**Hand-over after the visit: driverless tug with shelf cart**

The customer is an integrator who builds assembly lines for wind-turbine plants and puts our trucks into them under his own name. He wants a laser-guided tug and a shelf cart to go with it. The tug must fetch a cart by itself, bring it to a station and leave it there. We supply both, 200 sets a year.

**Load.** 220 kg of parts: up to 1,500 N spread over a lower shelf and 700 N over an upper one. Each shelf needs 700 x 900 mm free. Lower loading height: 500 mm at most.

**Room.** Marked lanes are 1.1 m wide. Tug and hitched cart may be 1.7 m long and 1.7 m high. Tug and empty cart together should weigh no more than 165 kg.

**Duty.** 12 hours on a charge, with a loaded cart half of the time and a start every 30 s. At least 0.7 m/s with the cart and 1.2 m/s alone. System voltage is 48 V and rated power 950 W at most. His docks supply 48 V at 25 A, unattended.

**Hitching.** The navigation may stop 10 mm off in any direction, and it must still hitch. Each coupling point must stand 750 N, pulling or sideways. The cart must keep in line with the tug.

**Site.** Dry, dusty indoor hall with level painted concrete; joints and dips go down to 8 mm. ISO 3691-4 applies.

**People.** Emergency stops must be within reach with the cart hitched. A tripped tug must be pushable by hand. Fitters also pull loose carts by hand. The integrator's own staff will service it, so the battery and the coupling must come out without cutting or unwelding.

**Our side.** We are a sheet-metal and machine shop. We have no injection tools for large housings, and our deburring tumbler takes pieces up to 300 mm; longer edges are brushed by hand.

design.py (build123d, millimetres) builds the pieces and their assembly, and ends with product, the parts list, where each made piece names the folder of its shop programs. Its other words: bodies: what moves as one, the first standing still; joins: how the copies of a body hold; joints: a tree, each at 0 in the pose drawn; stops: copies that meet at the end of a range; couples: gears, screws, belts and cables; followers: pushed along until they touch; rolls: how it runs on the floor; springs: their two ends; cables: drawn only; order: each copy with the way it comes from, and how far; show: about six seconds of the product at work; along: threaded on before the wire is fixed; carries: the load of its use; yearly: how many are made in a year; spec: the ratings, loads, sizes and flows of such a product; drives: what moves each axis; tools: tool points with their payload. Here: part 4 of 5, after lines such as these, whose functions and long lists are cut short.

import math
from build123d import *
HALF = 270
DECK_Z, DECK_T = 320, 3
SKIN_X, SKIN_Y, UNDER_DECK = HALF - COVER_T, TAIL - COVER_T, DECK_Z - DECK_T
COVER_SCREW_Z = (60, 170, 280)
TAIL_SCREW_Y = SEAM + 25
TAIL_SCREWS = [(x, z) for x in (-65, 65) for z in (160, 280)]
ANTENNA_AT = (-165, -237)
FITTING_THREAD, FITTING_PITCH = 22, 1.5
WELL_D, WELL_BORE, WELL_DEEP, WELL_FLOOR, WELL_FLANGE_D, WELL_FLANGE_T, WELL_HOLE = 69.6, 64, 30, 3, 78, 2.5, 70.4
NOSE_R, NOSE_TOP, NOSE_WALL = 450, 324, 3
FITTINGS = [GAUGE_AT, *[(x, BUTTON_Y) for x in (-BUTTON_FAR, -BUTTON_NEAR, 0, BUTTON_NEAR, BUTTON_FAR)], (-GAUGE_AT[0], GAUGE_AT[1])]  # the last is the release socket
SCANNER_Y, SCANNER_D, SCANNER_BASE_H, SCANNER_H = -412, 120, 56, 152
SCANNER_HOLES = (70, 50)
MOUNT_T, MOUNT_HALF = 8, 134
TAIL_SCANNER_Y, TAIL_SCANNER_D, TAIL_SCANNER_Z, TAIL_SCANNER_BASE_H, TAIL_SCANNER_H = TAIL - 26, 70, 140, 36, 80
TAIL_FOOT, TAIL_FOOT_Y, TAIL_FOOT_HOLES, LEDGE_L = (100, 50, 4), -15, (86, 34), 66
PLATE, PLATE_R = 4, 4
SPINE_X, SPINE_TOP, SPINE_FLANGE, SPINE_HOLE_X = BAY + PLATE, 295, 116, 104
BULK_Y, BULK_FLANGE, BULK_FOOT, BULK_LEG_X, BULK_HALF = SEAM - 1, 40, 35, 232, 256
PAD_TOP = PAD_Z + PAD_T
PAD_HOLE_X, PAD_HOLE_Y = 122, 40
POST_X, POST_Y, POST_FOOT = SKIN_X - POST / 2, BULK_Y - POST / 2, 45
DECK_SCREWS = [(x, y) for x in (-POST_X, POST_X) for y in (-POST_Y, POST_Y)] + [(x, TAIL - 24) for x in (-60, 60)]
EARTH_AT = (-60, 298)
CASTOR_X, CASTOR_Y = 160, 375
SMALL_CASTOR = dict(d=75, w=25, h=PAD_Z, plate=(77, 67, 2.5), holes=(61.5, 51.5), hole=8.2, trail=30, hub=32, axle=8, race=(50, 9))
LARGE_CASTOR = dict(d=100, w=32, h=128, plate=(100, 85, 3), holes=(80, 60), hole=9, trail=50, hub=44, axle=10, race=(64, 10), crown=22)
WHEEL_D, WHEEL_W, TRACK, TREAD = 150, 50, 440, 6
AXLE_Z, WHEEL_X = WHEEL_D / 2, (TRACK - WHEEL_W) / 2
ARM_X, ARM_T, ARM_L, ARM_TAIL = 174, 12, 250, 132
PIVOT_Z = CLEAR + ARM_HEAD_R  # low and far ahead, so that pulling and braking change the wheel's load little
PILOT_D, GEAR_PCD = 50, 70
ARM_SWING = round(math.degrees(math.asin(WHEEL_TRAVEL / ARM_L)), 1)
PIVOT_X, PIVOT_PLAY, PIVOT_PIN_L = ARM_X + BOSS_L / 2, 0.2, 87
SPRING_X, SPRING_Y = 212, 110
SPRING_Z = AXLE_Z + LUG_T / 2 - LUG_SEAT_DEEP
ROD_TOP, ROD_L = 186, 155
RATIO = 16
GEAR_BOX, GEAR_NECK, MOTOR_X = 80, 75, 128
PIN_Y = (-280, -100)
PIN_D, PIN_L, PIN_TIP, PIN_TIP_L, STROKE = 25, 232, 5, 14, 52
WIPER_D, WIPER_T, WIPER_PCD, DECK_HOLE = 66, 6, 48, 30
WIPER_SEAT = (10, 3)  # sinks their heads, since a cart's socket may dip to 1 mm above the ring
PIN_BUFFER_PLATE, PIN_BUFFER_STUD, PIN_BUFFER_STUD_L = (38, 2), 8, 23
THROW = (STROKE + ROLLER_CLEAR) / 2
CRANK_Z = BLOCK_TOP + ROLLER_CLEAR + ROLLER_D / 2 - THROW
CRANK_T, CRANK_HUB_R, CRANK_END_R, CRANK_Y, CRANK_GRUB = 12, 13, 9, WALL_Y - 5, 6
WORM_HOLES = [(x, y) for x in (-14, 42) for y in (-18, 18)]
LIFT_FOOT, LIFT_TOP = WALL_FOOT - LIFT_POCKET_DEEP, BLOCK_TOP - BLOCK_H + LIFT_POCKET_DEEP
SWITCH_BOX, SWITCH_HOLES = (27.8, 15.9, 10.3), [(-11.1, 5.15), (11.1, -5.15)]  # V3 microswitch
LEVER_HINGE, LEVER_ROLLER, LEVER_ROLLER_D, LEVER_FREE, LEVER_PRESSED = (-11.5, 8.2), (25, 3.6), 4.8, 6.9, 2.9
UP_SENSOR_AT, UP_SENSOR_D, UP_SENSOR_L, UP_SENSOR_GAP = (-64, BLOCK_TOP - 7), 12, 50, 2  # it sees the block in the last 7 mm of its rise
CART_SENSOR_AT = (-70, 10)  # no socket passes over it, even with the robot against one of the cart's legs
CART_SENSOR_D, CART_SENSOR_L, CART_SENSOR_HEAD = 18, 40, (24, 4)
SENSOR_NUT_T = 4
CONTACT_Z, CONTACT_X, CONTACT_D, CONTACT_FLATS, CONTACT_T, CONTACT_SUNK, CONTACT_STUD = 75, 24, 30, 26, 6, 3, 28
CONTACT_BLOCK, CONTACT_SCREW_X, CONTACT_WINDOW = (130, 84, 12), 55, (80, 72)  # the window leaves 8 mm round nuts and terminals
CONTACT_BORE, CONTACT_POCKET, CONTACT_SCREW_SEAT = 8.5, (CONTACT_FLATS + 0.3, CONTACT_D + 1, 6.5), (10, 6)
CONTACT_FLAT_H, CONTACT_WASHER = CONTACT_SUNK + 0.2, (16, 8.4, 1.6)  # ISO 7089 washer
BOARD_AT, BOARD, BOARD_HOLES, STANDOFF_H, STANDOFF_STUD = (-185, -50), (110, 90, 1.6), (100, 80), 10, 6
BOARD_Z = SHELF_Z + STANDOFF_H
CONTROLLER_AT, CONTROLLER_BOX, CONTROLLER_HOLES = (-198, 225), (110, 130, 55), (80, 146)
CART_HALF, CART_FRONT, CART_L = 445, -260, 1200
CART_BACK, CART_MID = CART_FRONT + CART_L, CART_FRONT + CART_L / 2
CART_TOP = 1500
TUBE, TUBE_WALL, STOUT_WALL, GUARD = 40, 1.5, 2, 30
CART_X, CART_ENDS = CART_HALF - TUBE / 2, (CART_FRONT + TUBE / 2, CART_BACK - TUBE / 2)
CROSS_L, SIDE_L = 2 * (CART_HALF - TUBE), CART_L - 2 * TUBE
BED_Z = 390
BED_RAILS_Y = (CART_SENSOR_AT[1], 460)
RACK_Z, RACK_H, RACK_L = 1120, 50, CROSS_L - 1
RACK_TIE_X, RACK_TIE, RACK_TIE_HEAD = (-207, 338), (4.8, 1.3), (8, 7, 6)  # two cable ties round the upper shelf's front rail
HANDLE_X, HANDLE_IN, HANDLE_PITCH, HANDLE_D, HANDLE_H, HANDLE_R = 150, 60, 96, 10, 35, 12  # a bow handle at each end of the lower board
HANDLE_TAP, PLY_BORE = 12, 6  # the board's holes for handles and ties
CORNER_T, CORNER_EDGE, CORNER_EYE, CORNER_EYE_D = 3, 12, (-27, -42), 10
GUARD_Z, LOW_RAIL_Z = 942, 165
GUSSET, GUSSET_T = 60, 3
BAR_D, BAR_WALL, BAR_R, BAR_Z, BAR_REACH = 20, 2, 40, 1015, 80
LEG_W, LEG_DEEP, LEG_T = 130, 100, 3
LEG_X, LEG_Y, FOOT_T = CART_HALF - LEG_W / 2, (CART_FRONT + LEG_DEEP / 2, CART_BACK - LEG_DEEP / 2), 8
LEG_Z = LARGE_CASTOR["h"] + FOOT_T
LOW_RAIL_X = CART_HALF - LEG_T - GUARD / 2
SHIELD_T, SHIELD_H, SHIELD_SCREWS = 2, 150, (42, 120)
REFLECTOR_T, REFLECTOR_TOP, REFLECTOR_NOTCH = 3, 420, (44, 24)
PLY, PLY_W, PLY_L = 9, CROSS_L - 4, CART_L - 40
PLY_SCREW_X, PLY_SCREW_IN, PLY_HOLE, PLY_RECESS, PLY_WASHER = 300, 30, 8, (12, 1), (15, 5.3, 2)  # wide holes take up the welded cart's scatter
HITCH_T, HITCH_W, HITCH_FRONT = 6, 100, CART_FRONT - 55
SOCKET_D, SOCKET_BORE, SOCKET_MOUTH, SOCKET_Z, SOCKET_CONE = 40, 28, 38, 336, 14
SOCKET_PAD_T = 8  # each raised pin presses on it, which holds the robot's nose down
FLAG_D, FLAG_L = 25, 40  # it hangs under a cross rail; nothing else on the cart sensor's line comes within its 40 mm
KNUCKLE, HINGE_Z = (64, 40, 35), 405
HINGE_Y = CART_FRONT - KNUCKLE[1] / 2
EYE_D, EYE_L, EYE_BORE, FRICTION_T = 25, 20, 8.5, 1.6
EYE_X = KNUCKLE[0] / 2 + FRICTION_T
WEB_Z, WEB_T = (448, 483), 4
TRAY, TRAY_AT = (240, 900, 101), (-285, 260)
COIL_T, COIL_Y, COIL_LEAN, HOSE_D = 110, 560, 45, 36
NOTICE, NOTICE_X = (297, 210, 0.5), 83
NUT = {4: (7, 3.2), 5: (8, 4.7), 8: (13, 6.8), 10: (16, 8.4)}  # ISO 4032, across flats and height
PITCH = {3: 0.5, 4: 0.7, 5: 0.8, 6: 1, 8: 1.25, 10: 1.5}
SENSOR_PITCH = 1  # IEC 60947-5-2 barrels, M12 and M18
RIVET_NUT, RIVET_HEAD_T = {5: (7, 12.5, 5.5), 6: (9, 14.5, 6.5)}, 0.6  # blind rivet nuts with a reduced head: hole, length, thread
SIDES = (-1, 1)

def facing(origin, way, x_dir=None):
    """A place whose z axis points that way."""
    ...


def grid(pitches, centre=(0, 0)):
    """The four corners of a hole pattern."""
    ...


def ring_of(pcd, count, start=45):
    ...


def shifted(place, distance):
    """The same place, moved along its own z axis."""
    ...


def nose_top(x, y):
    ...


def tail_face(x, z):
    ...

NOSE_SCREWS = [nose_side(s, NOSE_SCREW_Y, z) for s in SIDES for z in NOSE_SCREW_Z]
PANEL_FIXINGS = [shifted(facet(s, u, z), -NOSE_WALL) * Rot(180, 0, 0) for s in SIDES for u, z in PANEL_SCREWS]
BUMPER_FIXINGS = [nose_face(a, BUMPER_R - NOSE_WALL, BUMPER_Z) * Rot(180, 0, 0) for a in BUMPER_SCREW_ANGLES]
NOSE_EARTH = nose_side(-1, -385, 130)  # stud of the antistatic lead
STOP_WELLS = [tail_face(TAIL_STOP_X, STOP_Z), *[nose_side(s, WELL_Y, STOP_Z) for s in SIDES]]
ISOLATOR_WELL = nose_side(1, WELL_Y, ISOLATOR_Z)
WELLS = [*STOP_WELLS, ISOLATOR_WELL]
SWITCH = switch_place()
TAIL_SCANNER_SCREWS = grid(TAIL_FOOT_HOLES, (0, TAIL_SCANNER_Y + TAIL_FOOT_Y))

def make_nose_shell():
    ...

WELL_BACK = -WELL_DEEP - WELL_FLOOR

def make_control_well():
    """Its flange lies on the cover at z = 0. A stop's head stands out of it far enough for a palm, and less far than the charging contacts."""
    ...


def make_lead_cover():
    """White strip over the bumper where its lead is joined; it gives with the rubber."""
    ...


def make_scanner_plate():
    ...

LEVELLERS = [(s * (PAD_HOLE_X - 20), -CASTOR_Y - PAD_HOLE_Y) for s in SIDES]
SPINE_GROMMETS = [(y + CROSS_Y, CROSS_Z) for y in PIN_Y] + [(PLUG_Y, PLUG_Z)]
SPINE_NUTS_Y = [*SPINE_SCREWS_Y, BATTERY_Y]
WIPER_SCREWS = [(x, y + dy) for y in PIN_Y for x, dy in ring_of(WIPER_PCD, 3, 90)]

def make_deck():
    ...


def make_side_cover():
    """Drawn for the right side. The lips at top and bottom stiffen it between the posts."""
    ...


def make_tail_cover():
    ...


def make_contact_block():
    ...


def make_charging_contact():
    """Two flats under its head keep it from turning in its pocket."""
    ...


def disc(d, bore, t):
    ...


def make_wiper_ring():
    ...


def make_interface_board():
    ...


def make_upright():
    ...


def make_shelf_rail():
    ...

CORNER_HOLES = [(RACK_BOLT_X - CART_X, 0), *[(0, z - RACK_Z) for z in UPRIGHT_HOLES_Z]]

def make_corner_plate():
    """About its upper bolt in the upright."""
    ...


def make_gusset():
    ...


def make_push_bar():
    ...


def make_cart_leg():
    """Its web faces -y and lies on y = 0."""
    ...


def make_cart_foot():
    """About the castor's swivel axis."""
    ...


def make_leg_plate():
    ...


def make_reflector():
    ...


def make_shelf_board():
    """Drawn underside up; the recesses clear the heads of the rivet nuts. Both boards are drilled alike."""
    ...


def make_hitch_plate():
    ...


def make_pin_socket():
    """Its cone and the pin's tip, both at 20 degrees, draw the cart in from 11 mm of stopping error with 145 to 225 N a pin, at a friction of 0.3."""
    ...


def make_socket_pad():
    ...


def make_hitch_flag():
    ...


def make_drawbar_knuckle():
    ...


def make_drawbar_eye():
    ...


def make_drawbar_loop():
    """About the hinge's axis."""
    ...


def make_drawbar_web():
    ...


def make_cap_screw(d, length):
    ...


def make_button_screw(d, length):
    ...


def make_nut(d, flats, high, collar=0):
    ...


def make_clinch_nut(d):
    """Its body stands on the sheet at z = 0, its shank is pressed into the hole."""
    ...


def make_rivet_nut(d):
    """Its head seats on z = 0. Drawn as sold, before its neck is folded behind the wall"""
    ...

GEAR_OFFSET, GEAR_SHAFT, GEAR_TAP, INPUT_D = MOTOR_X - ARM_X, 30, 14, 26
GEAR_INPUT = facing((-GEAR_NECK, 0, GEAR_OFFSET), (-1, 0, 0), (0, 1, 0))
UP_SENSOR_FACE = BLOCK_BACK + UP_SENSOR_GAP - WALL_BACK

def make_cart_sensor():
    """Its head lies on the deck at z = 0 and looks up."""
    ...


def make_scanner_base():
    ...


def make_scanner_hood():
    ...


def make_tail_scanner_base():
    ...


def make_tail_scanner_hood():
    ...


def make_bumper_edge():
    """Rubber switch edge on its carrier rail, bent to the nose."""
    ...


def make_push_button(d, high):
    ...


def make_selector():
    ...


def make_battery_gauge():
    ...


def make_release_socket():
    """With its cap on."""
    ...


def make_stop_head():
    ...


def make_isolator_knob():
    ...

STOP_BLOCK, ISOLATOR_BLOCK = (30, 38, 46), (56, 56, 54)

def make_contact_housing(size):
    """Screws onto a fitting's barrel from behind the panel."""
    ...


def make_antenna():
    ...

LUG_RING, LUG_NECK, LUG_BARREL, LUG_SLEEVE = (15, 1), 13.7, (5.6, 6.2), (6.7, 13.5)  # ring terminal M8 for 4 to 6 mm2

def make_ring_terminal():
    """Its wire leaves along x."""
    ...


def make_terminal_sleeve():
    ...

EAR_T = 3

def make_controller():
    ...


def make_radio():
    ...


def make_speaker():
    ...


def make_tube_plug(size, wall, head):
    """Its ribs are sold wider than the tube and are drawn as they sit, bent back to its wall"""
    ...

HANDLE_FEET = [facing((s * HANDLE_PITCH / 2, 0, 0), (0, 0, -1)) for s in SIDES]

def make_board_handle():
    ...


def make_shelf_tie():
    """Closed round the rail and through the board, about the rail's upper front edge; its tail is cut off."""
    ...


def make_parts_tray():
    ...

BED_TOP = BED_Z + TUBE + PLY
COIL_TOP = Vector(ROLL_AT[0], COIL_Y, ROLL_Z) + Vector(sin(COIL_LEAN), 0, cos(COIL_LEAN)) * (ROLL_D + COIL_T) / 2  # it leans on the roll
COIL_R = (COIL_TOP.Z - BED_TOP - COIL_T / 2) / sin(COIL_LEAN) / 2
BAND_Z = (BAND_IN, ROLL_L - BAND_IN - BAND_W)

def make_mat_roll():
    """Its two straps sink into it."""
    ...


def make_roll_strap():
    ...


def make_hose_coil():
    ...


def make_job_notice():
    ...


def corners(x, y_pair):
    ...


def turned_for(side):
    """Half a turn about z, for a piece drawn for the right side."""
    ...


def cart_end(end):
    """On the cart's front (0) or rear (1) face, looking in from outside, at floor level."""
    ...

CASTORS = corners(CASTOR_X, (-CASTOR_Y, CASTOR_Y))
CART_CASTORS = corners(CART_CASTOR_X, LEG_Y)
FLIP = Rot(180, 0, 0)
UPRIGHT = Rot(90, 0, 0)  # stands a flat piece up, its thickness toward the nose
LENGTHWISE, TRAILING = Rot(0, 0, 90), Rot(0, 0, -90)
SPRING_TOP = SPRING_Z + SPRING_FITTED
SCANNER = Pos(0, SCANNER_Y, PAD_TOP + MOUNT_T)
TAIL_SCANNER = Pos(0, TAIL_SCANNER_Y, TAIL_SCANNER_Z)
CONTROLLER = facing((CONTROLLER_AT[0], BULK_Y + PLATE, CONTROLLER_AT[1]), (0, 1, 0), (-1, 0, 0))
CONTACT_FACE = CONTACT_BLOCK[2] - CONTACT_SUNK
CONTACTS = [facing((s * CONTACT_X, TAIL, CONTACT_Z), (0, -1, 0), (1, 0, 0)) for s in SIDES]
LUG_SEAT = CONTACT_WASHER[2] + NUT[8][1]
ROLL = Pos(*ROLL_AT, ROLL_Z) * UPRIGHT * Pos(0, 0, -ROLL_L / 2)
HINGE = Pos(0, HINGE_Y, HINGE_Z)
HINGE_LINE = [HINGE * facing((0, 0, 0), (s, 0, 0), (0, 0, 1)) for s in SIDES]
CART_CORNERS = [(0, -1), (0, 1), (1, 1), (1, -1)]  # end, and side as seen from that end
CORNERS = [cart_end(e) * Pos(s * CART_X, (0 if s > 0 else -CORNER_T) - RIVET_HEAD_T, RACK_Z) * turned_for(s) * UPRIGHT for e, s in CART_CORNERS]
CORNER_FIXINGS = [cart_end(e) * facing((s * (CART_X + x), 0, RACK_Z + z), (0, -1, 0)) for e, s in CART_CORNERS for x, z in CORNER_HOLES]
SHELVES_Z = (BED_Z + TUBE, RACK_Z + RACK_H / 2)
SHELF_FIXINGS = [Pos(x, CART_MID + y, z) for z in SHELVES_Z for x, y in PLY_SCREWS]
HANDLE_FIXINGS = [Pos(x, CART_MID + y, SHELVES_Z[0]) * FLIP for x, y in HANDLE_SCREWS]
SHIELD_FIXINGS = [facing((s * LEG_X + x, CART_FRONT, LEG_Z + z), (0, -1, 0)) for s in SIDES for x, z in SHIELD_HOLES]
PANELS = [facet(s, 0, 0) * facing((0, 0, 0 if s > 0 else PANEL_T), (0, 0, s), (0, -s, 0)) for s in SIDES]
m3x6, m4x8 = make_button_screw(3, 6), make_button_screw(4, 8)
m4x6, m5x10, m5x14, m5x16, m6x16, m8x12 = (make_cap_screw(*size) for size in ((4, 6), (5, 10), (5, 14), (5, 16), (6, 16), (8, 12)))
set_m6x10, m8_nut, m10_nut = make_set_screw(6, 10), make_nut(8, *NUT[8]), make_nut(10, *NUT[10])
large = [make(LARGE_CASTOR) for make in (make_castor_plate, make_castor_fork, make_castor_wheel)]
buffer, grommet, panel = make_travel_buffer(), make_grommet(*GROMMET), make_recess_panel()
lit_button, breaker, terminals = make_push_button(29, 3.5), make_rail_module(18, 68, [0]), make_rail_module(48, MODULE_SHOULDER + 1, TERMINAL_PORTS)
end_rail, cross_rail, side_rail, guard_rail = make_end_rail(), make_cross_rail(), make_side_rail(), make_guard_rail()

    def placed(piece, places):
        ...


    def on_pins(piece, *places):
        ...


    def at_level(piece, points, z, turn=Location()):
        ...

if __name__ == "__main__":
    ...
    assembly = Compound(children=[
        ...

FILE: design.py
        Pos(*BOARD_AT, BOARD_Z) * make_interface_board(),  # Interface board-1
        *at_level(m3x6, grid(BOARD_HOLES, BOARD_AT), BOARD_Z + BOARD[2]),  # Board screw
        CONTROLLER * make_controller(),  # Controller-1
        *placed(m4x8, [CONTROLLER * Pos(x, y, EAR_T) for x, y in grid(CONTROLLER_HOLES)]),  # Controller screw
        Pos(-PAD_HOLE_X, CASTOR_Y, PAD_TOP) * make_radio(),  # Radio-1
        Pos(PAD_HOLE_X, CASTOR_Y, PAD_TOP) * make_speaker(),  # Speaker-1
        *at_level(m5x10, grid((2 * PAD_HOLE_X, 2 * PAD_HOLE_Y), (0, CASTOR_Y)), PAD_TOP + EAR_T),  # Pad screw
        Pos(0, 0, PAD_TOP) * make_scanner_plate(),  # Scanner plate-1
        SCANNER * make_scanner_base(),  # Scanner base-1
        shifted(SCANNER, SCANNER_BASE_H) * make_scanner_hood(),  # Scanner hood-1
        *at_level(m5x16, grid(SCANNER_HOLES, (0, SCANNER_Y)), PAD_TOP, FLIP),  # Scanner screw
        *at_level(m5x16, grid((2 * PAD_HOLE_X, 2 * PAD_HOLE_Y), (0, -CASTOR_Y)), PAD_TOP + MOUNT_T),  # Scanner plate screw
        *at_level(set_m6x10, LEVELLERS, PAD_TOP + 10),  # Levelling screw
        TAIL_SCANNER * make_tail_scanner_base(),  # Tail scanner base-1
        shifted(TAIL_SCANNER, TAIL_SCANNER_BASE_H) * make_tail_scanner_hood(),  # Tail scanner hood-1
        *at_level(m5x10, TAIL_SCANNER_SCREWS, TAIL_SCANNER_Z + TAIL_FOOT[2]),  # Tail scanner screw
        facing((EARTH_AT[0], -BULK_Y - PLATE, EARTH_AT[1]), (0, -1, 0)) * m4x6,  # Earth screw-1

        Location() * make_nose_shell(),  # Nose shell-1
        *placed(m4x8, NOSE_SCREWS),  # Nose screw
        *placed(panel, PANELS),  # Recess panel
        *placed(m3x6, PANEL_FIXINGS),  # Panel screw
        Location() * make_bumper_edge(),  # Bumper edge-1
        *placed(m4x8, BUMPER_FIXINGS),  # Bumper screw
        Location() * make_lead_cover(),  # Lead cover-1
        nose_top(*FITTINGS[0]) * make_battery_gauge(),  # Battery gauge-1
        nose_top(*FITTINGS[1]) * lit_button,  # Reset button-1
        nose_top(*FITTINGS[2]) * make_selector(),  # Mode selector-1
        nose_top(*FITTINGS[3]) * lit_button,  # Start button-1
        nose_top(*FITTINGS[4]) * make_push_button(26, 9),  # Pin button-1
        nose_top(*FITTINGS[5]) * lit_button,  # Stop button-1
        nose_top(*FITTINGS[6]) * make_release_socket(),  # Release socket-1
        *placed(make_nut(FITTING_THREAD, 27, 4), [shifted(nose_top(*at), -NOSE_WALL) * FLIP for at in FITTINGS]),  # Fitting nut
        NOSE_EARTH * m4x8,  # Antistatic screw-1
        shifted(NOSE_EARTH, -NOSE_WALL) * FLIP * make_nut(4, *NUT[4]),  # Antistatic nut-1

        *placed(make_side_cover(), [turned_for(s) for s in SIDES]),  # Side cover
        *placed(m4x8, [facing((s * HALF, y, z), (s, 0, 0)) for s in SIDES for y in (-POST_Y, POST_Y, TAIL_SCREW_Y) for z in COVER_SCREW_Z]),  # Cover screw
        Location() * make_tail_cover(),  # Tail cover-1
        *placed(m4x8, [tail_face(*at) for at in TAIL_SCREWS]),  # Tail screw
        *placed(make_control_well(), WELLS),  # Control well
        *placed(make_stop_head(), [shifted(well, -WELL_DEEP) for well in STOP_WELLS]),  # Emergency stop head
        *placed(make_contact_housing(STOP_BLOCK), [shifted(well, WELL_BACK) for well in STOP_WELLS]),  # Emergency stop contacts
        shifted(ISOLATOR_WELL, -WELL_DEEP) * make_isolator_knob(),  # Isolator knob-1
        shifted(ISOLATOR_WELL, WELL_BACK) * make_contact_housing(ISOLATOR_BLOCK),  # Isolator contacts-1
        tail_face(0, CONTACT_Z) * make_contact_block(),  # Contact block-1
        *placed(m5x14, [shifted(tail_face(s * CONTACT_SCREW_X, CONTACT_Z), CONTACT_BLOCK[2] - CONTACT_SCREW_SEAT[1]) for s in SIDES]),  # Contact block screw
        *placed(make_charging_contact(), [shifted(tail_face(s * CONTACT_X, CONTACT_Z), CONTACT_FACE) for s in SIDES]),  # Charging contact
        *placed(disc(*CONTACT_WASHER), CONTACTS),  # Contact washer
        *placed(m8_nut, [shifted(p, z) for z in (CONTACT_WASHER[2], LUG_SEAT + LUG_RING[1]) for p in CONTACTS]),  # Contact nut
        *placed(make_ring_terminal(), [shifted(p, LUG_SEAT) * LENGTHWISE for p in CONTACTS]),  # Ring terminal
        *placed(make_terminal_sleeve(), [shifted(p, LUG_SEAT) * LENGTHWISE for p in CONTACTS]),  # Terminal sleeve
        Pos(0, 0, UNDER_DECK) * make_deck(),  # Deck-1
        *at_level(make_button_screw(6, 12), DECK_SCREWS, DECK_Z),  # Deck screw
        *on_pins(make_wiper_ring(), Pos(0, 0, DECK_Z)),  # Wiper ring
        *at_level(make_clinch_nut(4), WIPER_SCREWS, UNDER_DECK, FLIP),  # Wiper clinch nut
        *at_level(m4x8, WIPER_SCREWS, DECK_Z + WIPER_T - WIPER_SEAT[1]),  # Wiper screw
        Pos(*ANTENNA_AT, DECK_Z) * make_antenna(),  # Antenna-1
        Pos(*ANTENNA_AT, UNDER_DECK) * FLIP * make_nut(12, 17, 3),  # Antenna nut-1
        Pos(*CART_SENSOR_AT, DECK_Z) * make_cart_sensor(),  # Cart sensor-1
        Pos(*CART_SENSOR_AT, UNDER_DECK) * FLIP * make_nut(CART_SENSOR_D, 24, SENSOR_NUT_T),  # Cart sensor nut-1

        *placed(make_upright(), [cart_end(e) * Pos(s * CART_X, TUBE / 2) for e, s in CART_CORNERS]),  # Upright
        *placed(end_rail, [cart_end(e) * Pos(0, TUBE / 2, BED_Z + TUBE / 2) for e in (0, 1)]),  # End rail
        *placed(cross_rail, [Pos(0, y, BED_Z + TUBE / 2) for y in BED_RAILS_Y] + [Pos(0, CART_MID, SHELVES_Z[1] - TUBE / 2)] + [Pos(0, y, CART_TOP - TUBE / 2) for y in CART_ENDS]),  # Cross rail
        *placed(side_rail, [Pos(s * CART_X, CART_MID, z - TUBE / 2) * LENGTHWISE for z in (*SHELVES_Z, CART_TOP) for s in SIDES]),  # Side rail
        *placed(guard_rail, [Pos(s * x, CART_MID, z) * LENGTHWISE for x, z in ((CART_X, GUARD_Z), (LOW_RAIL_X, LOW_RAIL_Z)) for s in SIDES]),  # Guard rail
        *placed(make_gusset(), [Pos(s * CROSS_L / 2, y + s * (-GUSSET_T / 2), SHELVES_Z[0]) * turned_for(-s) * UPRIGHT for y in (CART_FRONT + 10, CART_BACK - 10) for s in SIDES]),  # Gusset
        *placed(make_cart_leg(), [cart_end(e) * Pos(s * LEG_X, 0, LEG_Z) for e, s in CART_CORNERS]),  # Cart leg
        *placed(make_cart_foot(), [Pos(x, y, LARGE_CASTOR["h"]) * turned_for(x) for x, y in CART_CASTORS]),  # Cart foot
        Pos(0, CART_FRONT, BAR_Z) * make_push_bar(),  # Push bar-1
        Pos(0, 0, BED_Z - HITCH_T) * make_hitch_plate(),  # Hitch plate-1
        *on_pins(make_pin_socket(), Pos(0, 0, SOCKET_Z)),  # Pin socket
        *on_pins(make_socket_pad(), Pos(0, 0, BED_Z - HITCH_T - SOCKET_PAD_T)),  # Socket pad
        Pos(*CART_SENSOR_AT, BED_Z - FLAG_L) * make_hitch_flag(),  # Hitch flag-1
        Pos(0, HINGE_Y, BED_Z) * make_drawbar_knuckle(),  # Drawbar knuckle-1
        *placed(make_shelf_rail(), [cart_end(e) * Pos(0, TUBE / 2, RACK_Z) for e in (0, 1)]),  # Shelf rail
        *placed(make_corner_plate(), CORNERS),  # Corner plate
        *placed(make_rivet_nut(6), CORNER_FIXINGS),  # Corner rivet nut
        *placed(make_button_screw(6, 20), [shifted(p, RIVET_HEAD_T + CORNER_T) for p in CORNER_FIXINGS]),  # Corner screw
        *placed(make_shelf_board(), [Pos(0, CART_MID, z + PLY) * FLIP for z in SHELVES_Z]),  # Shelf board
        *placed(make_rivet_nut(5), SHELF_FIXINGS),  # Shelf rivet nut
        *placed(disc(*PLY_WASHER), [shifted(p, PLY) for p in SHELF_FIXINGS]),  # Shelf washer
        *placed(make_button_screw(5, 25), [shifted(p, PLY + PLY_WASHER[2]) for p in SHELF_FIXINGS]),  # Shelf screw
        *at_level(make_board_handle(), [(HANDLE_X, CART_FRONT + HANDLE_IN), (HANDLE_X, CART_BACK - HANDLE_IN)], BED_TOP),  # Board handle
        *placed(disc(*PLY_WASHER), HANDLE_FIXINGS),  # Handle washer
        *placed(make_button_screw(5, 20), [shifted(p, PLY_WASHER[2]) for p in HANDLE_FIXINGS]),  # Handle screw
        *at_level(make_shelf_tie(), [(x, CART_FRONT) for x in RACK_TIE_X], SHELVES_Z[1]),  # Shelf tie
        *at_level(make_tube_plug(TUBE, TUBE_WALL, 5), corners(CART_X, CART_ENDS), CART_TOP),  # Tube plug
        *placed(make_tube_plug(GUARD, TUBE_WALL, 4), [cart_end(e) * facing((s * LOW_RAIL_X, TUBE, LOW_RAIL_Z), (0, -1, 0)) for e, s in CART_CORNERS]),  # Rail plug
        *placed(make_leg_plate(), [Pos(s * LEG_X, CART_FRONT, LEG_Z) * UPRIGHT for s in SIDES]),  # Leg plate
        *placed(make_button_screw(5, 12), [shifted(p, SHIELD_T) for p in SHIELD_FIXINGS]),  # Leg plate screw
        *placed(make_nut(5, *NUT[5], 1.5), [shifted(p, -LEG_T) * FLIP for p in SHIELD_FIXINGS]),  # Leg plate nut
        *placed(make_reflector(), [Pos(s * LEG_X, CART_FRONT, REFLECTOR_TOP) * UPRIGHT for s in SIDES]),  # Reflector
        *at_level(large[0], CART_CASTORS, LARGE_CASTOR["h"]),  # Cart castor plate
        *at_level(large[1], CART_CASTORS, LARGE_CASTOR["h"], TRAILING),  # Cart castor fork
        *at_level(large[2], CART_CASTORS, LARGE_CASTOR["h"], TRAILING),  # Cart castor wheel
        *at_level(m8x12, [p for c in CART_CASTORS for p in grid(LARGE_CASTOR["holes"], c)], LARGE_CASTOR["h"] - LARGE_CASTOR["plate"][2], FLIP),  # Cart castor screw
        HINGE * make_drawbar_loop(),  # Drawbar loop-1
        HINGE * Pos(0, WEB_T / 2) * UPRIGHT * make_drawbar_web(),  # Drawbar web-1
        *placed(make_drawbar_eye(), [shifted(p, EYE_X) for p in HINGE_LINE]),  # Drawbar eye
        *placed(disc(16, 8.4, FRICTION_T), [shifted(p, KNUCKLE[0] / 2) for p in HINGE_LINE]),  # Friction washer
        shifted(HINGE_LINE[0], EYE_X + EYE_L) * make_cap_screw(8, 120),  # Drawbar bolt-1
        shifted(HINGE_LINE[1], EYE_X + EYE_L) * make_nut(8, *NUT[8], 2.4),  # Drawbar nut-1

        Pos(*TRAY_AT, BED_TOP) * make_parts_tray(),  # Parts tray-1
        ROLL * make_mat_roll(),  # Mat roll-1
        *placed(make_roll_strap(), [shifted(ROLL, z) for z in BAND_Z]),  # Roll strap
        Pos(COIL_TOP) * Rot(0, COIL_LEAN, 0) * Pos(COIL_R, 0) * make_hose_coil(),  # Hose coil-1
        Pos(NOTICE_X, CART_FRONT, SHELVES_Z[1] - 2 * STOUT_WALL) * UPRIGHT * make_job_notice(),  # Job notice-1
    ])


# ======== Pieces: what they are made of, and what is bought ========
STEEL, SHEET, TURNING_STEEL, ALUMINIUM = "mild steel S235", "steel DC01", "free-cutting steel 11SMnPb30", "aluminium 6061-T6"
WHITE, BLACK, ZINC = "#e9e8df paint", "black paint", "zinc steel"

MADE = {
    (STEEL, BLACK): ["Floor", "Left spine", "Right spine", "Castor pad", "Bulkhead", "Left wing", "Right wing", "Tail plate", "Left shelf",
                     "Right shelf", "Deck post", "Pivot fork", "Fork stay", "Bumper beam", "Scanner ledge", "Battery tray", "Battery clamp", "Suspension arm", "Pivot boss", "Spring lug"],
    (STEEL, ZINC): ["Pin frame", "Bearing plate", "Spring seat", "Stop lug", "Pin crank", "Switch plate", "End washer"],
    ("aluminium 5052-H32", "#8d917f paint"): ["Deck"],
    (STEEL, WHITE): ["Upright", "End rail", "Cross rail", "Side rail", "Guard rail", "Gusset", "Cart leg", "Cart foot", "Push bar", "Hitch plate", "Pin socket",
                     "Hitch flag", "Drawbar knuckle", "Shelf rail", "Corner plate", "Drawbar loop", "Drawbar web", "Drawbar eye"],
    (SHEET, WHITE): ["Side cover", "Tail cover"],
    (SHEET, "#9a9b9a paint"): ["Recess panel"],
    (TURNING_STEEL, ZINC): ["Pivot pin", "Wheel spacer", "Spring cup"],
    ("steel C45", "blackened steel"): ["Drive axle"],
    ("steel C45", ZINC): ["Pin block"],
    ("hardened shaft steel", "steel"): ["Tow pin"],
    ("spring steel", "spring steel"): ["Wheel spring", "Pin spring"],
    (ALUMINIUM, "aluminium"): ["Bearing housing", "Wheel hub", "Guide sleeve", "Scanner plate"],
    ("aluminium 5052-H32", "#d5d5d2 paint"): ["Leg plate"],
    ("copper", "nickel"): ["Charging contact"],
    ("ABS", "#e9e8df plastic"): ["Nose shell", "Lead cover"],
    ("ABS", "#e8c414 plastic"): ["Control well"],
    ("acetal (POM)", "black plastic"): ["Wiper ring"],
    ("phenolic laminate", "#3a2418 plastic"): ["Contact block"],
    ("acrylic", "#a01020 plastic"): ["Reflector"],  # a plain red plate, without prisms
    ("TPU", "#303030 plastic"): ["Wheel tread"],
    ("rubber", "black rubber"): ["Travel buffer", "Socket pad"],
    ("foam", "black foam"): ["Clamp pad"],
    ("plywood", "#3a3530 paint"): ["Shelf board"],
    ("FR4", "green"): ["Interface board"]}
# Screws in the drive modules, pin units and castors, and all set screws, go in with medium thread locker.
STANDARD = {
    "ISO4762 M3x14": ["Switch screw"], "ISO4762 M4x6": ["Rail screw", "Earth screw"], "ISO4762 M4x8": ["Switch plate screw"],
    "ISO4762 M5x10": ["Pad screw", "Tail scanner screw"], "ISO4762 M5x14": ["Bush screw", "Motor screw", "Contact block screw"], "ISO4762 M5x16": ["Scanner screw", "Scanner plate screw"],
    "ISO4762 M6x16": ["Pin unit screw", "Clamp screw"], "ISO4762 M6x30": ["Gearbox screw"],
    "ISO4762 M8x12": ["Castor screw", "Cart castor screw"], "ISO4762 M8x20": ["Wheel screw"], "ISO4762 M8x120": ["Drawbar bolt"],
    "ISO7380 M3x6": ["Panel screw", "Board screw"], "ISO7380 M5x12": ["Leg plate screw"], "ISO7380 M5x20": ["Handle screw"], "ISO7380 M5x25": ["Shelf screw"],
    "ISO7380 M4x8": ["Drive screw", "Controller screw", "Nose screw", "Bumper screw", "Antistatic screw", "Cover screw", "Tail screw", "Wiper screw"],
    "ISO7380 M6x12": ["Deck screw"], "ISO7380 M6x20": ["Corner screw"], "ISO7380 M8x16": ["Roller screw"], "ISO10642 M4x8": ["Pin motor screw"],
    "ISO4026 M6x8": ["Crank set screw"], "ISO4026 M6x10": ["Pin set screw", "Levelling screw"], f"ROD M10x{ROD_L}": ["Spring rod"],
    "ISO4032 M4": ["Antistatic nut"], "ISO4032 M8": ["Contact nut"], "ISO4032 M10": ["Rod nut"], "ISO4035 M10": ["Rod top nut"],
    "ISO7040 M5": ["Leg plate nut"], "ISO7040 M8": ["Drawbar nut"], "ISO7040 M10": ["Rod lock nut"], "ISO7089 M8": ["Contact washer"], "ISO7089 M10": ["Rod washer"], "NYLON M8": ["Friction washer"],
    "CLINCH M4": ["Wiper clinch nut"], "CLINCH M5": ["Contact clinch nut"], "CLINCH M6": ["Spine clinch nut", "Tail clinch nut"],
    "BEARING 6004": ["Bearing inner ring", "Bearing outer ring"], "BEARING 608": ["Roller inner ring", "Roller outer ring"]}


def thread(male, d, place, length, pitch=None):
    """A thread that runs down the place's z axis."""
    place = place if isinstance(place, Location) else Pos(*place)
    ends = [[round(c, 3) for c in shifted(place, z).position] for z in (0, -length)]
    return {"male": male, "d": d, "pitch": pitch or PITCH[d], "from": ends[0], "to": ends[1]}


def bought(name, material, finish, grams, threads=(), **more):
    return {"bought": name, "material": material, "finish": finish, "grams": grams, **({"threads": list(threads)} if threads else {}), **more}


def castor(prefix, name, tread, grams):
    parts = zip(("plate", "fork", "wheel"), ("steel", "steel", "polyurethane"), (ZINC, ZINC, tread), grams)
    return {f"{prefix} {part}": bought(f"swivel castor, top plate {name}", *rest) for part, *rest in parts}


def panel_fitting(name, colour, grams):
    return bought(name, "PC", f"{colour} plastic", grams, [thread(True, FITTING_THREAD, (0, 0, 0), 16, FITTING_PITCH)])


def rivet_nut(d, grams):
    _, length, thread_l = RIVET_NUT[d]
    return bought(f"blind rivet nut M{d}, reduced head, sheet 0.5-3, steel", ZINC, ZINC, grams, [thread(False, d, (0, 0, RIVET_HEAD_T - length + thread_l), thread_l)])


def thin_nut(d, flats, high, grams):
    return bought(f"thin panel nut M{d}x1, hexagon {flats}, {high} thick", "brass", "nickel", grams, [thread(False, d, (0, 0, high), high, SENSOR_PITCH)])


def contacts(name, grams):
    return bought(name, "PA6", "grey plastic", grams, [thread(False, FITTING_THREAD, (0, 0, 0), 16, FITTING_PITCH)])


SERVO = "brushless servo motor 48 V 400 W 3000 rpm 1.27 N m, 60 mm flange, with 24 V spring brake 1.3 N m and 2500-line encoder"
GEARBOX = f"right-angle gearbox {RATIO}:1, 40 N m, 20 mm hollow output shaft with lip seals"
WORM_MOTOR = "worm gear motor 24 V 1 A 10 rpm, 7 N m, 72 x 50, shaft 10 mm, with park switch"
STUD_BUFFER = "rubber foot with stud 40 x 20, M8 x 23, 75 kg"
MICROSWITCH = "lever microswitch V3, roller lever 25 mm, 5 A 250 V"
LASER_SCANNER = "safety laser scanner 24 V 7 W, 30 m, Ethernet, switched fields and two safety outputs"
SMALL_SCANNER = "compact safety laser scanner 24 V 4 W, 10 m, Ethernet, switched fields and two safety outputs"
RING_TERMINAL = "crimp ring terminal M8, yellow, 4-6 mm2"
EMERGENCY_STOP = "emergency stop button 22 mm, latching 40 mm mushroom, two break contacts 24 V 2 A"
ISOLATOR = "rotary isolator switch 48 V DC 40 A, 22 mm mounting"
UNITS = {
    **castor("Castor", "77 x 67, 75 x 25 polyurethane, 75 kg", "dark grey plastic", (153, 194, 87)),
    **castor("Cart castor", "100 x 85, 100 x 32 crowned polyurethane 70 Shore D on ball bearings, trail 50, 150 kg", "#b8601e plastic", (295, 304, 198)),
    "Grommet": bought("push-in cable grommet for a 40 mm hole in a 4 mm wall", "rubber", "black rubber", 7),
    "Lead grommet": bought("push-in cable grommet for a 12 mm hole in a 4 mm wall", "rubber", "black rubber", 1),
    "Pivot bush": bought("flanged sintered bush 16 x 22 x 16, flange 28 x 3", "sintered bronze SINT-A50, oil-soaked", "bronze", 24),
    "Pivot shim": bought("shim ring 16 x 22 x 1, steel, DIN 988", "steel", "steel", 1.4),
    "Pivot circlip": bought("shaft circlip DIN 471 16 x 1, groove 15.2 x 1.1", "spring steel", "blackened steel", 0.8, flexible=True),
    "Bearing circlip": bought("bore circlip DIN 472 42 x 1.75, groove 44.5 x 1.85", "spring steel", "blackened steel", 5.4, flexible=True),
    "Gearbox key": bought("parallel key DIN 6885 A 6 x 6 x 32", "steel C45", "steel", 8.7),
    "Wheel key": bought("parallel key DIN 6885 A 6 x 6 x 18", "steel C45", "steel", 4.7),
    "Gearbox case": bought(GEARBOX, "aluminium", "aluminium", 900, [thread(False, 6, (x, y, 0), GEAR_TAP) for x, y in ring_of(GEAR_PCD, 4)]
                           + [thread(False, 5, GEAR_INPUT * Pos(x, y), 8) for x, y in ring_of(GEAR_PCD, 4)]),
    "Gearbox output": bought(GEARBOX, "steel", "steel", 620),
    "Gearbox input": bought(GEARBOX, "steel", "steel", 130),
    "Motor case": bought(SERVO, "aluminium", "black paint", 460),
    "Motor stator": bought(SERVO, "electrical steel", "copper", 660),
    "Motor rotor": bought(SERVO, "steel", "steel", 470),
    "Motor key": bought(SERVO, "steel", "steel", 3),
    "Brake disc": bought(SERVO, "steel", "dark grey paint", 30),
    "Brake coil": bought(SERVO, "steel", ZINC, 280),
    "Encoder disc": bought(SERVO, "glass", "clear", 5),
    "Encoder cap": bought(SERVO, "PA6-GF30", "black plastic", 45),
    "Guide bush": bought("flanged sintered bush 25 x 32 x 20, flange 39 x 3.5", "sintered bronze SINT-A50, oil-soaked", "bronze", 50),
    "Guide screw": bought("shoulder screw 8 x 30, M6, ISO 7379, 12.9", "alloy steel 12.9", "blackened steel", 19, [thread(True, 6, (0, 0, 0), 11)]),
    "Pin buffer": bought(STUD_BUFFER, "rubber", "black rubber", 23),
    "Pin buffer stud": bought(STUD_BUFFER, ZINC, ZINC, 25, [thread(True, PIN_BUFFER_STUD, facing((0, 0, 0), (0, 0, -1)), PIN_BUFFER_STUD_L)]),
    "Pin gearbox": bought(WORM_MOTOR, "zinc", "zinc", 430, [thread(False, 4, (x, y, 0), 6) for x, y in WORM_HOLES]),
    "Pin motor": bought(WORM_MOTOR, "steel", ZINC, 280),
    "Pin motor tags": bought(WORM_MOTOR, "brass", "brass", 0.2),
    "Pin motor shaft": bought(WORM_MOTOR, "steel", "steel", 36),
    "Roller shim": bought("shim ring 8 x 14 x 1, steel, DIN 988", "steel", "steel", 0.8),
    "Limit switch": bought(MICROSWITCH, "pbt", "black plastic", 6.1),
    "Switch lever": bought(MICROSWITCH, "stainless steel 304", "stainless steel", 0.8),
    "Pin sensor": bought("inductive proximity sensor M12x1 x 50, 4 mm, 24 V 10 mA, two complementary PNP outputs", "brass", "nickel", 22,
                         [thread(True, UP_SENSOR_D, (0, 0, UP_SENSOR_FACE + UP_SENSOR_L - 10), UP_SENSOR_L - 10, SENSOR_PITCH)]),
    "Pin sensor nut": thin_nut(UP_SENSOR_D, 17, SENSOR_NUT_T, 4.6),
    "Cart sensor": bought("photoelectric sensor M18x1 with background suppression at 40 mm, 24 V 20 mA, NPN open collector", "pbt", "black plastic", 16,
                          [thread(True, CART_SENSOR_D, (0, 0, 0), CART_SENSOR_L - 10, SENSOR_PITCH)]),
    "Cart sensor nut": thin_nut(CART_SENSOR_D, 24, SENSOR_NUT_T, 8.3),
    "Battery": bought("lithium iron phosphate battery pack 48 V 50 Ah, with protection board (BMS), shunt, 50 A fuse, thermistor, CAN, "
                      "and a charge port that is dead until a charger is sensed", "steel", "#2d4a7a paint", 22000),
    "Battery plug": bought("two-pole battery plug 50 A, keyed", "PC", "#c0281e plastic", 30),
    "Servo drive": bought("servo drive 48 V, 15 A rated, 30 A peak, CAN, with encoder input, 24 V logic supply, safe torque off, safe brake output with release input, and braking resistor",
                          "aluminium", "black paint", 650),
    "Signal rail": bought("top-hat rail 35 x 7.5, 156 long", "steel", ZINC, 51),
    "Power rail": bought("top-hat rail 35 x 7.5, 236 long", "steel", ZINC, 78),
    "Converter": bought("DC-DC converter 48 V to 24 V 240 W, output proof against 30 V fed back, rail mounting", "PC", "grey plastic", 700),
    "Contactor": bought("contactor 48 V DC 40 A, coil 24 V 3 W, rail mounting", "PA6", "light grey plastic", 350),
    "Drive breaker": bought("circuit breaker 60 V DC 25 A, curve C, rail mounting", "PA6", "white plastic", 110),
    "Control breaker": bought("circuit breaker 60 V DC 10 A, curve C, rail mounting", "PA6", "white plastic", 110),
    "Terminal blocks": bought("terminal blocks 6 mm2 41 A, bridged, rail mounting", "PA6", "grey plastic", 110),
    "Safety relay": bought("configurable safety relay 24 V 5 W, twelve two-channel inputs, speed monitor, reset, twenty timed outputs 2 A, one contact 6 A, CAN, rail mounting",
                           "PA6", "yellow plastic", 480),
    "Standoff": bought("male-female hexagon standoff M3 x 10 + 6, 5.5 across flats, brass", "brass", "brass", 2.2,
                       [thread(True, 3, (0, 0, 0), STANDOFF_STUD), thread(False, 3, (0, 0, STANDOFF_H), STANDOFF_STUD)]),
    "Controller": bought("navigation controller 24 V 15 W, with gyroscope, CAN, Ethernet and audio output", "aluminium", "aluminium", 900),
    "Radio": bought("dual-band wireless client 24 V 3 W, fed over Ethernet", "aluminium", "dark grey paint", 180),
    "Speaker": bought("boxed loudspeaker 8 ohm 5 W", "ABS", "black plastic", 160),
    "Scanner base": bought(LASER_SCANNER, "aluminium", "light grey paint", 800, [thread(False, 5, facing((x, y, 0), (0, 0, -1)), 10) for x, y in grid(SCANNER_HOLES)]),
    "Scanner hood": bought(LASER_SCANNER, "PC", "black plastic", 350),
    "Tail scanner base": bought(SMALL_SCANNER, "aluminium", "light grey paint", 340),
    "Tail scanner hood": bought(SMALL_SCANNER, "PC", "black plastic", 130),
    "Bumper edge": bought("safety switch edge 18 x 9 on its carrier rail, 24 V 10 mA", "rubber EPDM", "black rubber", 130,
                          [thread(False, 4, shifted(p, -NOSE_WALL), 6.4) for p in BUMPER_FIXINGS]),
    "Battery gauge": panel_fitting("battery gauge 24 V 0.5 W, 5 V signal input, 52 mm bezel, 22 mm mounting", "black", 45),
    "Reset button": panel_fitting("lit push button 22 mm, amber, 24 V 2 A", "#e08a50", 25),
    "Mode selector": panel_fitting("selector switch 22 mm, three positions (run, hand, release), one make contact for hand and two for release, 24 V 2 A", "black", 30),
    "Start button": panel_fitting("lit push button 22 mm, green, 24 V 2 A", "#30c890", 25),
    "Pin button": panel_fitting("push button 22 mm, black, two make contacts 24 V 2 A", "black", 25),
    "Stop button": panel_fitting("lit push button 22 mm, red, two break contacts 24 V 2 A", "#e8a090", 25),
    "Release socket": panel_fitting("two-pole panel socket 24 V 10 A, keyed, with cap, fuse and blocking diode, 22 mm mounting", "black", 40),
    "Fitting nut": bought("thin panel nut M22x1.5, hexagon 27, 4 thick", "brass", "nickel", 8, [thread(False, FITTING_THREAD, (0, 0, 4), 4, FITTING_PITCH)]),
    "Emergency stop head": panel_fitting(EMERGENCY_STOP, "#c0281e", 30),
    "Emergency stop contacts": contacts(EMERGENCY_STOP, 35),
    "Isolator knob": panel_fitting(ISOLATOR, "#c0281e", 45),
    "Isolator contacts": contacts(ISOLATOR, 130),
    "Ring terminal": bought(RING_TERMINAL, "copper, tinned", "tin", 2.2),
    "Terminal sleeve": bought(RING_TERMINAL, "PVC", "yellow plastic", 0.2),
    "Antenna": bought("dual-band stub antenna, M12 stud", "ABS", "black plastic", 15, [thread(True, 12, (0, 0, 0), 14, 1)]),
    "Antenna nut": thin_nut(12, 17, 3, 3),
    "Corner rivet nut": rivet_nut(6, 3.4),
    "Shelf rivet nut": rivet_nut(5, 1.7),
    **dict.fromkeys(("Shelf washer", "Handle washer"), bought("thick washer M5, 5.3 x 15 x 2, DIN 7349", "steel", ZINC, 2.4)),
    "Board handle": bought("bow handle 96 x 35, 10 mm rod, tapped M5", "aluminium", "#a87868 paint", 28, [thread(False, 5, foot, HANDLE_TAP) for foot in HANDLE_FEET]),
    "Shelf tie": bought("cable tie 4.8 x 250, nylon, 220 N", "PA6", "grey plastic", 1.5, flexible=True),
    "Tube plug": bought("tube end plug or cap, plug for tube 40 x 40 x 1-2.5", "polyethylene", "black plastic", 9),
    "Rail plug": bought("tube end plug or cap, plug for tube 30 x 30 x 1-2.5", "polyethylene", "black plastic", 5)}
LOAD = {
    "Parts tray": bought("lidded parts tray", "aluminium", "#55585a paint", 3000, prop=True),
    "Mat roll": bought("roll of rubber matting", "rubber", "#262626 rubber", 14000, prop=True),
    "Roll strap": bought("strapping band 14 x 0.6", "PP", "white plastic", 5, prop=True, flexible=True),
    "Hose coil": bought("coil of hose", "rubber", "black rubber", 6000, prop=True),
    "Job notice": bought("A4 magnet sheet for the job notice", "rubber-bonded ferrite magnet", "white", 110, prop=True)}
PIECES = {**{name: {"folder": name.lower().replace(" ", "_"), "material": material, "finish": finish} for (material, finish), names in MADE.items() for name in names},
          **{name: {"bought": size} for size, names in STANDARD.items() for name in names}, **UNITS, **LOAD}


# ======== What moves, and what holds it together ========
def copies(name, last, first=1):
    return [f"{name}-{k}" for k in range(first, last + 1)]


def of_unit(n, *names):
    """The copies in the nth of several like units; a pair is a name and how many each unit has."""
    counted = [(name, 1) if isinstance(name, str) else name for name in names]
    return [copy for name, each in counted for copy in copies(name, n * each, (n - 1) * each + 1)]


def join(kind, first, *others):
    return [[first, other, kind] for other in others]


def hinge(name, on, at, axis, **more):
    return {"name": name, "type": "hinge", "on": on, "moves": name, "at": list(at), "axis": list(axis), **more}


X_WAY, Y_WAY, Z_WAY = (1, 0, 0), (0, 1, 0), (0, 0, 1)
DRIVE_SIDES = [(1, -1, "left"), (2, 1, "right")]  # copy number, side, name
PIN_UNITS = [(1, PIN_Y[0], "front"), (2, PIN_Y[1], "centre")]
CORNER_NAMES = ["front left", "front right", "rear left", "rear right"]
MOTOR_FIXED, MOTOR_TURNING = ("Motor case", "Motor stator", "Brake coil", "Encoder cap"), ("Motor rotor", "Motor key", "Brake disc", "Encoder disc")
CART_WELDMENT = [("Upright", 4), ("End rail", 2), ("Cross rail", 5), ("Side rail", 6), ("Guard rail", 4), ("Gusset", 4), ("Cart leg", 4), ("Cart foot", 4),
                 "Push bar", "Hitch plate", ("Pin socket", 2), "Hitch flag", "Drawbar knuckle"]
CART_FITTED = [("Shelf rail", 2), ("Corner plate", 4), ("Corner rivet nut", 16), ("Corner screw", 16), ("Shelf board", 2), ("Shelf rivet nut", 8), ("Shelf screw", 8),
               ("Shelf washer", 8), ("Socket pad", 2), ("Tube plug", 4), ("Rail plug", 4), ("Leg plate", 2), ("Leg plate screw", 12), ("Leg plate nut", 12), ("Reflector", 2),
               ("Cart castor plate", 4), ("Cart castor screw", 16), ("Friction washer", 2), ("Board handle", 2), ("Handle washer", 4), ("Handle screw", 4), ("Shelf tie", 2)]
DRAWBAR = of_unit(1, "Drawbar loop", "Drawbar web", ("Drawbar eye", 2))
DRAWBAR_RANGE, DRIVE_OUT = (-27.9, 104), 850

bodies = {"chassis": ["Floor-1"], "cart": of_unit(1, *CART_WELDMENT, *CART_FITTED, *LOAD) + ["Roll strap-2"], "drawbar": DRAWBAR + ["Drawbar bolt-1", "Drawbar nut-1"]}
joints = [{"name": "cart", "type": "slide", "on": "chassis", "moves": "cart", "at": [0, 0, SOCKET_Z], "axis": list(Y_WAY), "range": [0, DRIVE_OUT],
           "comes_out": True, "after": {"front crank": 180, "centre crank": 180}},
          hinge("drawbar", "cart", (0, HINGE_Y, HINGE_Z), X_WAY, range=list(DRAWBAR_RANGE), holds_by=["Friction washer-1", "Drawbar eye-1"])]
stops = [{"joint": "drawbar", "at": at, "between": ["Drawbar loop-1", other]} for at, other in zip(DRAWBAR_RANGE, ("End rail-1", "Hitch plate-1"))]
joins, couples, followers, springs, drives, wheels = [], [], [], [], [], []

# Each wheel is pressed down with 405 N. Both pull 480 N at rated torque and, at a friction of 0.6, grip with 545 N driving and 440 N braking or backing.
# Robot and loaded cart, 410 kg, take 210 N at 0.3 m/s2. Hitched, the robot is held to 0.8 m/s and stops on a ramp of 1 m/s2, with 320 N in 0.32 m.
# Turning on the spot, the wheels give 96 N m; swivelling the loaded cart's castors from rest takes 73 N m, and rolling them round 45 N m.
# Its weight and the pins' pressure on their pads hold the nose down with 215 N m about the rear castors; the rated pull lifts it with 185 to 210 N m.
for n, side, name in DRIVE_SIDES:
    arm, wheel, rotor = f"{name} arm", f"{name} wheel", f"{name} rotor"
    bodies[arm] = of_unit(n, "Suspension arm", "Pivot boss", "Spring lug", ("Pivot bush", 2), "Bearing housing", ("Bearing outer ring", 2), "Bearing circlip",
                          "Gearbox case", ("Gearbox screw", 4), *MOTOR_FIXED, ("Motor screw", 4))
    bodies[wheel] = of_unit(n, "Drive axle", ("Bearing inner ring", 2), "Gearbox key", "Wheel key", "Wheel spacer", "Wheel hub", "Wheel tread",
                            "End washer", "Wheel screw", "Gearbox output")
    bodies[rotor] = of_unit(n, *MOTOR_TURNING, "Gearbox input")
    joints += [hinge(arm, "chassis", (side * PIVOT_X, -ARM_L, PIVOT_Z), X_WAY, range=[-ARM_SWING, ARM_SWING]),
               hinge(wheel, arm, (side * TRACK / 2, 0, AXLE_Z), X_WAY), hinge(rotor, arm, (side * MOTOR_X, -GEAR_NECK, AXLE_Z), Y_WAY)]
    stops += [{"joint": arm, "at": at, "between": [f"Spring lug-{n}", pad]} for at, pad in zip((ARM_SWING, -ARM_SWING), of_unit(n, ("Travel buffer", 2)))]
    couples.append({"follows": rotor, "drive": wheel, "ratio": side * RATIO, "between": of_unit(n, "Gearbox input", "Gearbox output"), "unit": True})
    springs.append({"copy": f"Wheel spring-{n}", "from": [arm, [side * SPRING_X, SPRING_Y, SPRING_Z]], "to": ["chassis", [side * SPRING_X, SPRING_Y, SPRING_TOP]]})
    drives.append({"joint": wheel, "by": of_unit(n, "Motor stator", "Motor rotor"), "rated": 18, "peak": 25, "speed": 1068, "brake": True})
    wheels.append([wheel, f"Wheel tread-{n}"])
    joins += [*join("weld", f"Suspension arm-{n}", f"Pivot boss-{n}", f"Spring lug-{n}"), *join("press", f"Pivot boss-{n}", *of_unit(n, ("Pivot bush", 2))),
              *join("snap", f"Pivot pin-{n}", *of_unit(n, ("Pivot circlip", 2))), *join("snap", f"Bearing housing-{n}", f"Bearing circlip-{n}"),
              *join("press", f"Drive axle-{n}", *of_unit(n, ("Bearing inner ring", 2))), *join("overmould", f"Wheel tread-{n}", f"Wheel hub-{n}"),
              *join("press", f"Spring rod-{n}", *of_unit(n, ("Travel buffer", 2)))]

for prefix, on, size, places in (("Castor", "chassis", SMALL_CASTOR, CASTORS), ("Cart castor", "cart", LARGE_CASTOR, CART_CASTORS)):
    for n, (corner, (x, y)) in enumerate(zip(CORNER_NAMES, places), 1):
        swivel, wheel = (f"{corner} {prefix.lower()} {part}" for part in ("swivel", "wheel"))
        bodies[swivel], bodies[wheel] = [f"{prefix} fork-{n}"], [f"{prefix} wheel-{n}"]
        joints += [hinge(swivel, on, (x, y, size["h"]), Z_WAY), hinge(wheel, swivel, (x, y + size["trail"], size["d"] / 2), X_WAY)]
        wheels.append([wheel, f"{prefix} wheel-{n}"])

# A spring of 2.82 N/mm lifts each pin with 97 N at the top and 244 N at the foot, beyond its weight; its wire works between 310 and 690 MPa.
# The crank pushes the pin down with 5.7 N m at most, the bushes' friction included.
# The crank stops at its upper dead centre by the motor's park switch, whether the pin follows or not, and at its lower one by the limit switch.
# A pin that was held down and springs up afterwards is caught by the buffers, short of the parked roller.
# The wheels are let go while the pins move, so robot and cart both give to the cones. The hitch is good when both pin sensors and the cart sensor are made;
# the flag is all that the cart sensor can see, so it is made only with the sockets over the pins.
for n, y, name in PIN_UNITS:
    pin, crank, roller = f"{name} pin", f"{name} crank", f"{name} roller"
    bodies[pin] = of_unit(n, "Tow pin", "Pin block", ("Pin set screw", 2), ("Guide screw", 2))
    bodies[crank] = of_unit(n, "Pin motor shaft", "Pin crank", "Crank set screw", "Roller shim", "Roller inner ring", "Roller screw")
    bodies[roller] = [f"Roller outer ring-{n}"]
    joints += [hinge(crank, "chassis", (0, y + CRANK_Y, CRANK_Z), Y_WAY), hinge(roller, crank, (0, y + CRANK_Y - CRANK_T, CRANK_Z + THROW), Y_WAY),
               {"name": pin, "type": "slide", "on": "chassis", "moves": pin, "at": [0, y, SPINE_TOP], "axis": list(Z_WAY), "range": [-STROKE, 0]}]
    stops += [{"joint": pin, "at": 0, "between": [f"Pin block-{n}", pad]} for pad in of_unit(n, ("Pin buffer", 2))]
    followers.append({"joint": pin, "between": [f"Pin block-{n}", f"Roller outer ring-{n}"], "toward": 1})
    drives.append({"joint": crank, "by": of_unit(n, "Pin motor", "Pin motor shaft"), "rated": 7, "peak": 14, "speed": 60})
    springs.append({"copy": f"Pin spring-{n}", "from": ["chassis", [0, y, LIFT_FOOT]], "to": [pin, [0, y, LIFT_TOP]]})
    switch, lever = f"{name} down switch", f"Switch lever-{n}"
    bodies[switch] = [lever]
    joints.append(hinge(switch, "chassis", (Pos(0, y) * SWITCH * Pos(*LEVER_HINGE, SWITCH_BOX[2] / 2)).position, Y_WAY, range=[LEVER_PRESSED - LEVER_FREE, 0]))
    followers.append({"joint": switch, "between": [lever, f"Guide screw-{2 * n}"], "toward": 1})
    joins += [*join("weld", f"Pin frame-{n}", f"Bearing plate-{n}", f"Spring seat-{n}", *of_unit(n, ("Stop lug", 2))),
              *join("press", f"Guide sleeve-{n}", *of_unit(n, ("Guide bush", 2)))]

# All welds are MIG fillets, made in a jig before the coat.
for n, side, name in DRIVE_SIDES:
    spine, wing_plate, shelf_plate = (f"{name.title()} {part}-1" for part in ("spine", "wing", "shelf"))
    joins += [*join("weld", spine, "Floor-1", f"Castor pad-{n}", f"Castor pad-{n + 2}", "Bulkhead-1", wing_plate, "Tail plate-1", shelf_plate, "Bumper beam-1", "Scanner ledge-1"),
              *join("weld", "Bulkhead-1", f"Castor pad-{n}", shelf_plate, f"Deck post-{n}"),
              *join("weld", wing_plate, f"Castor pad-{n + 2}", shelf_plate, f"Deck post-{n + 2}"), *join("weld", shelf_plate, f"Pivot fork-{n}"),
              *join("weld", f"Fork stay-{n}", f"Pivot fork-{n}", spine, "Bulkhead-1", f"Deck post-{n}"),
              *join("press", spine, *of_unit(n, ("Spine clinch nut", len(SPINE_NUTS_Y))))]
joins += [*join("weld", "Floor-1", "Bulkhead-1", "Tail plate-1", "Battery tray-1"), *join("weld", "Bulkhead-1", "Bumper beam-1"),
          *join("glue", "Battery clamp-1", "Clamp pad-1"), *join("glue", "Bumper edge-1", "Lead cover-1"),
          *join("glue", "Tail cover-1", "Control well-1"), *join("glue", "Nose shell-1", *copies("Control well", len(WELLS), 2)),
          *join("snap", "Power rail-1", "Converter-1", "Contactor-1", "Contactor-2", "Terminal blocks-2", "Drive breaker-1", "Control breaker-1"),
          *join("snap", "Signal rail-1", "Safety relay-1", "Terminal blocks-1"),
          *join("press", "Battery-1", *copies("Battery plug", 2))]  # the plugs slide in and are held by their sprung contacts' detent
joins += [*join("press", "Tail plate-1", *copies("Tail clinch nut", 2), *copies("Contact clinch nut", 2)), *join("press", "Deck-1", *copies("Wiper clinch nut", len(WIPER_SCREWS)))]
GROMMET_WALLS = ["Left shelf-1", "Right shelf-1", *["Left spine-1", "Right spine-1"] * len(SPINE_GROMMETS), "Bulkhead-1", "Bulkhead-1", "Left wing-1"]
joins += [[wall, f"Grommet-{k}", "snap"] for k, wall in enumerate(GROMMET_WALLS, 1)] + join("snap", "Bumper beam-1", "Lead grommet-1")

for n, end in ((1, 1), (2, 1), (3, 2), (4, 2)):
    side = 2 - n % 2
    joins += [*join("weld", f"Upright-{n}", f"End rail-{end}", f"Cross rail-{end + 3}", *[f"Side rail-{side + 2 * k}" for k in range(3)], f"Guard rail-{side}", f"Cart leg-{n}", f"Gusset-{n}"),
              *join("weld", f"Cart leg-{n}", f"End rail-{end}", f"Side rail-{side}", f"Cart foot-{n}", f"Guard rail-{side + 2}"),
              *join("weld", f"End rail-{end}", f"Gusset-{n}"), *join("press", f"Upright-{n}", f"Tube plug-{n}"),
              *join("press", f"Guard rail-{side + 2}", f"Rail plug-{n}")]
    inner, *outer = of_unit(n, ("Corner rivet nut", len(CORNER_HOLES)))
    joins += [*join("crimp", f"Upright-{n}", *outer), *join("crimp", f"Shelf rail-{end}", inner)]
joins += [[f"{tube}-{2 - k % 2}", f"Shelf rivet nut-{4 * tier + k}", "crimp"] for tier, tube in enumerate(("End rail", "Shelf rail")) for k in range(1, 5)]
for n in (1, 2):
    joins += [*join("weld", f"Side rail-{n}", "Cross rail-1", "Cross rail-2"), *join("weld", f"Side rail-{n + 2}", "Cross rail-3"), *join("weld", "Push bar-1", f"Upright-{n}"),
              *join("weld", "Hitch plate-1", f"Pin socket-{n}"), *join("glue", "Hitch plate-1", f"Socket pad-{n}"), *join("tie", "Mat roll-1", f"Roll strap-{n}"),
              *join("glue", f"Cart leg-{n}", f"Reflector-{n}"), *join("weld", "Drawbar loop-1", f"Drawbar eye-{n}"), *join("tie", "Shelf rail-1", f"Shelf tie-{n}")]
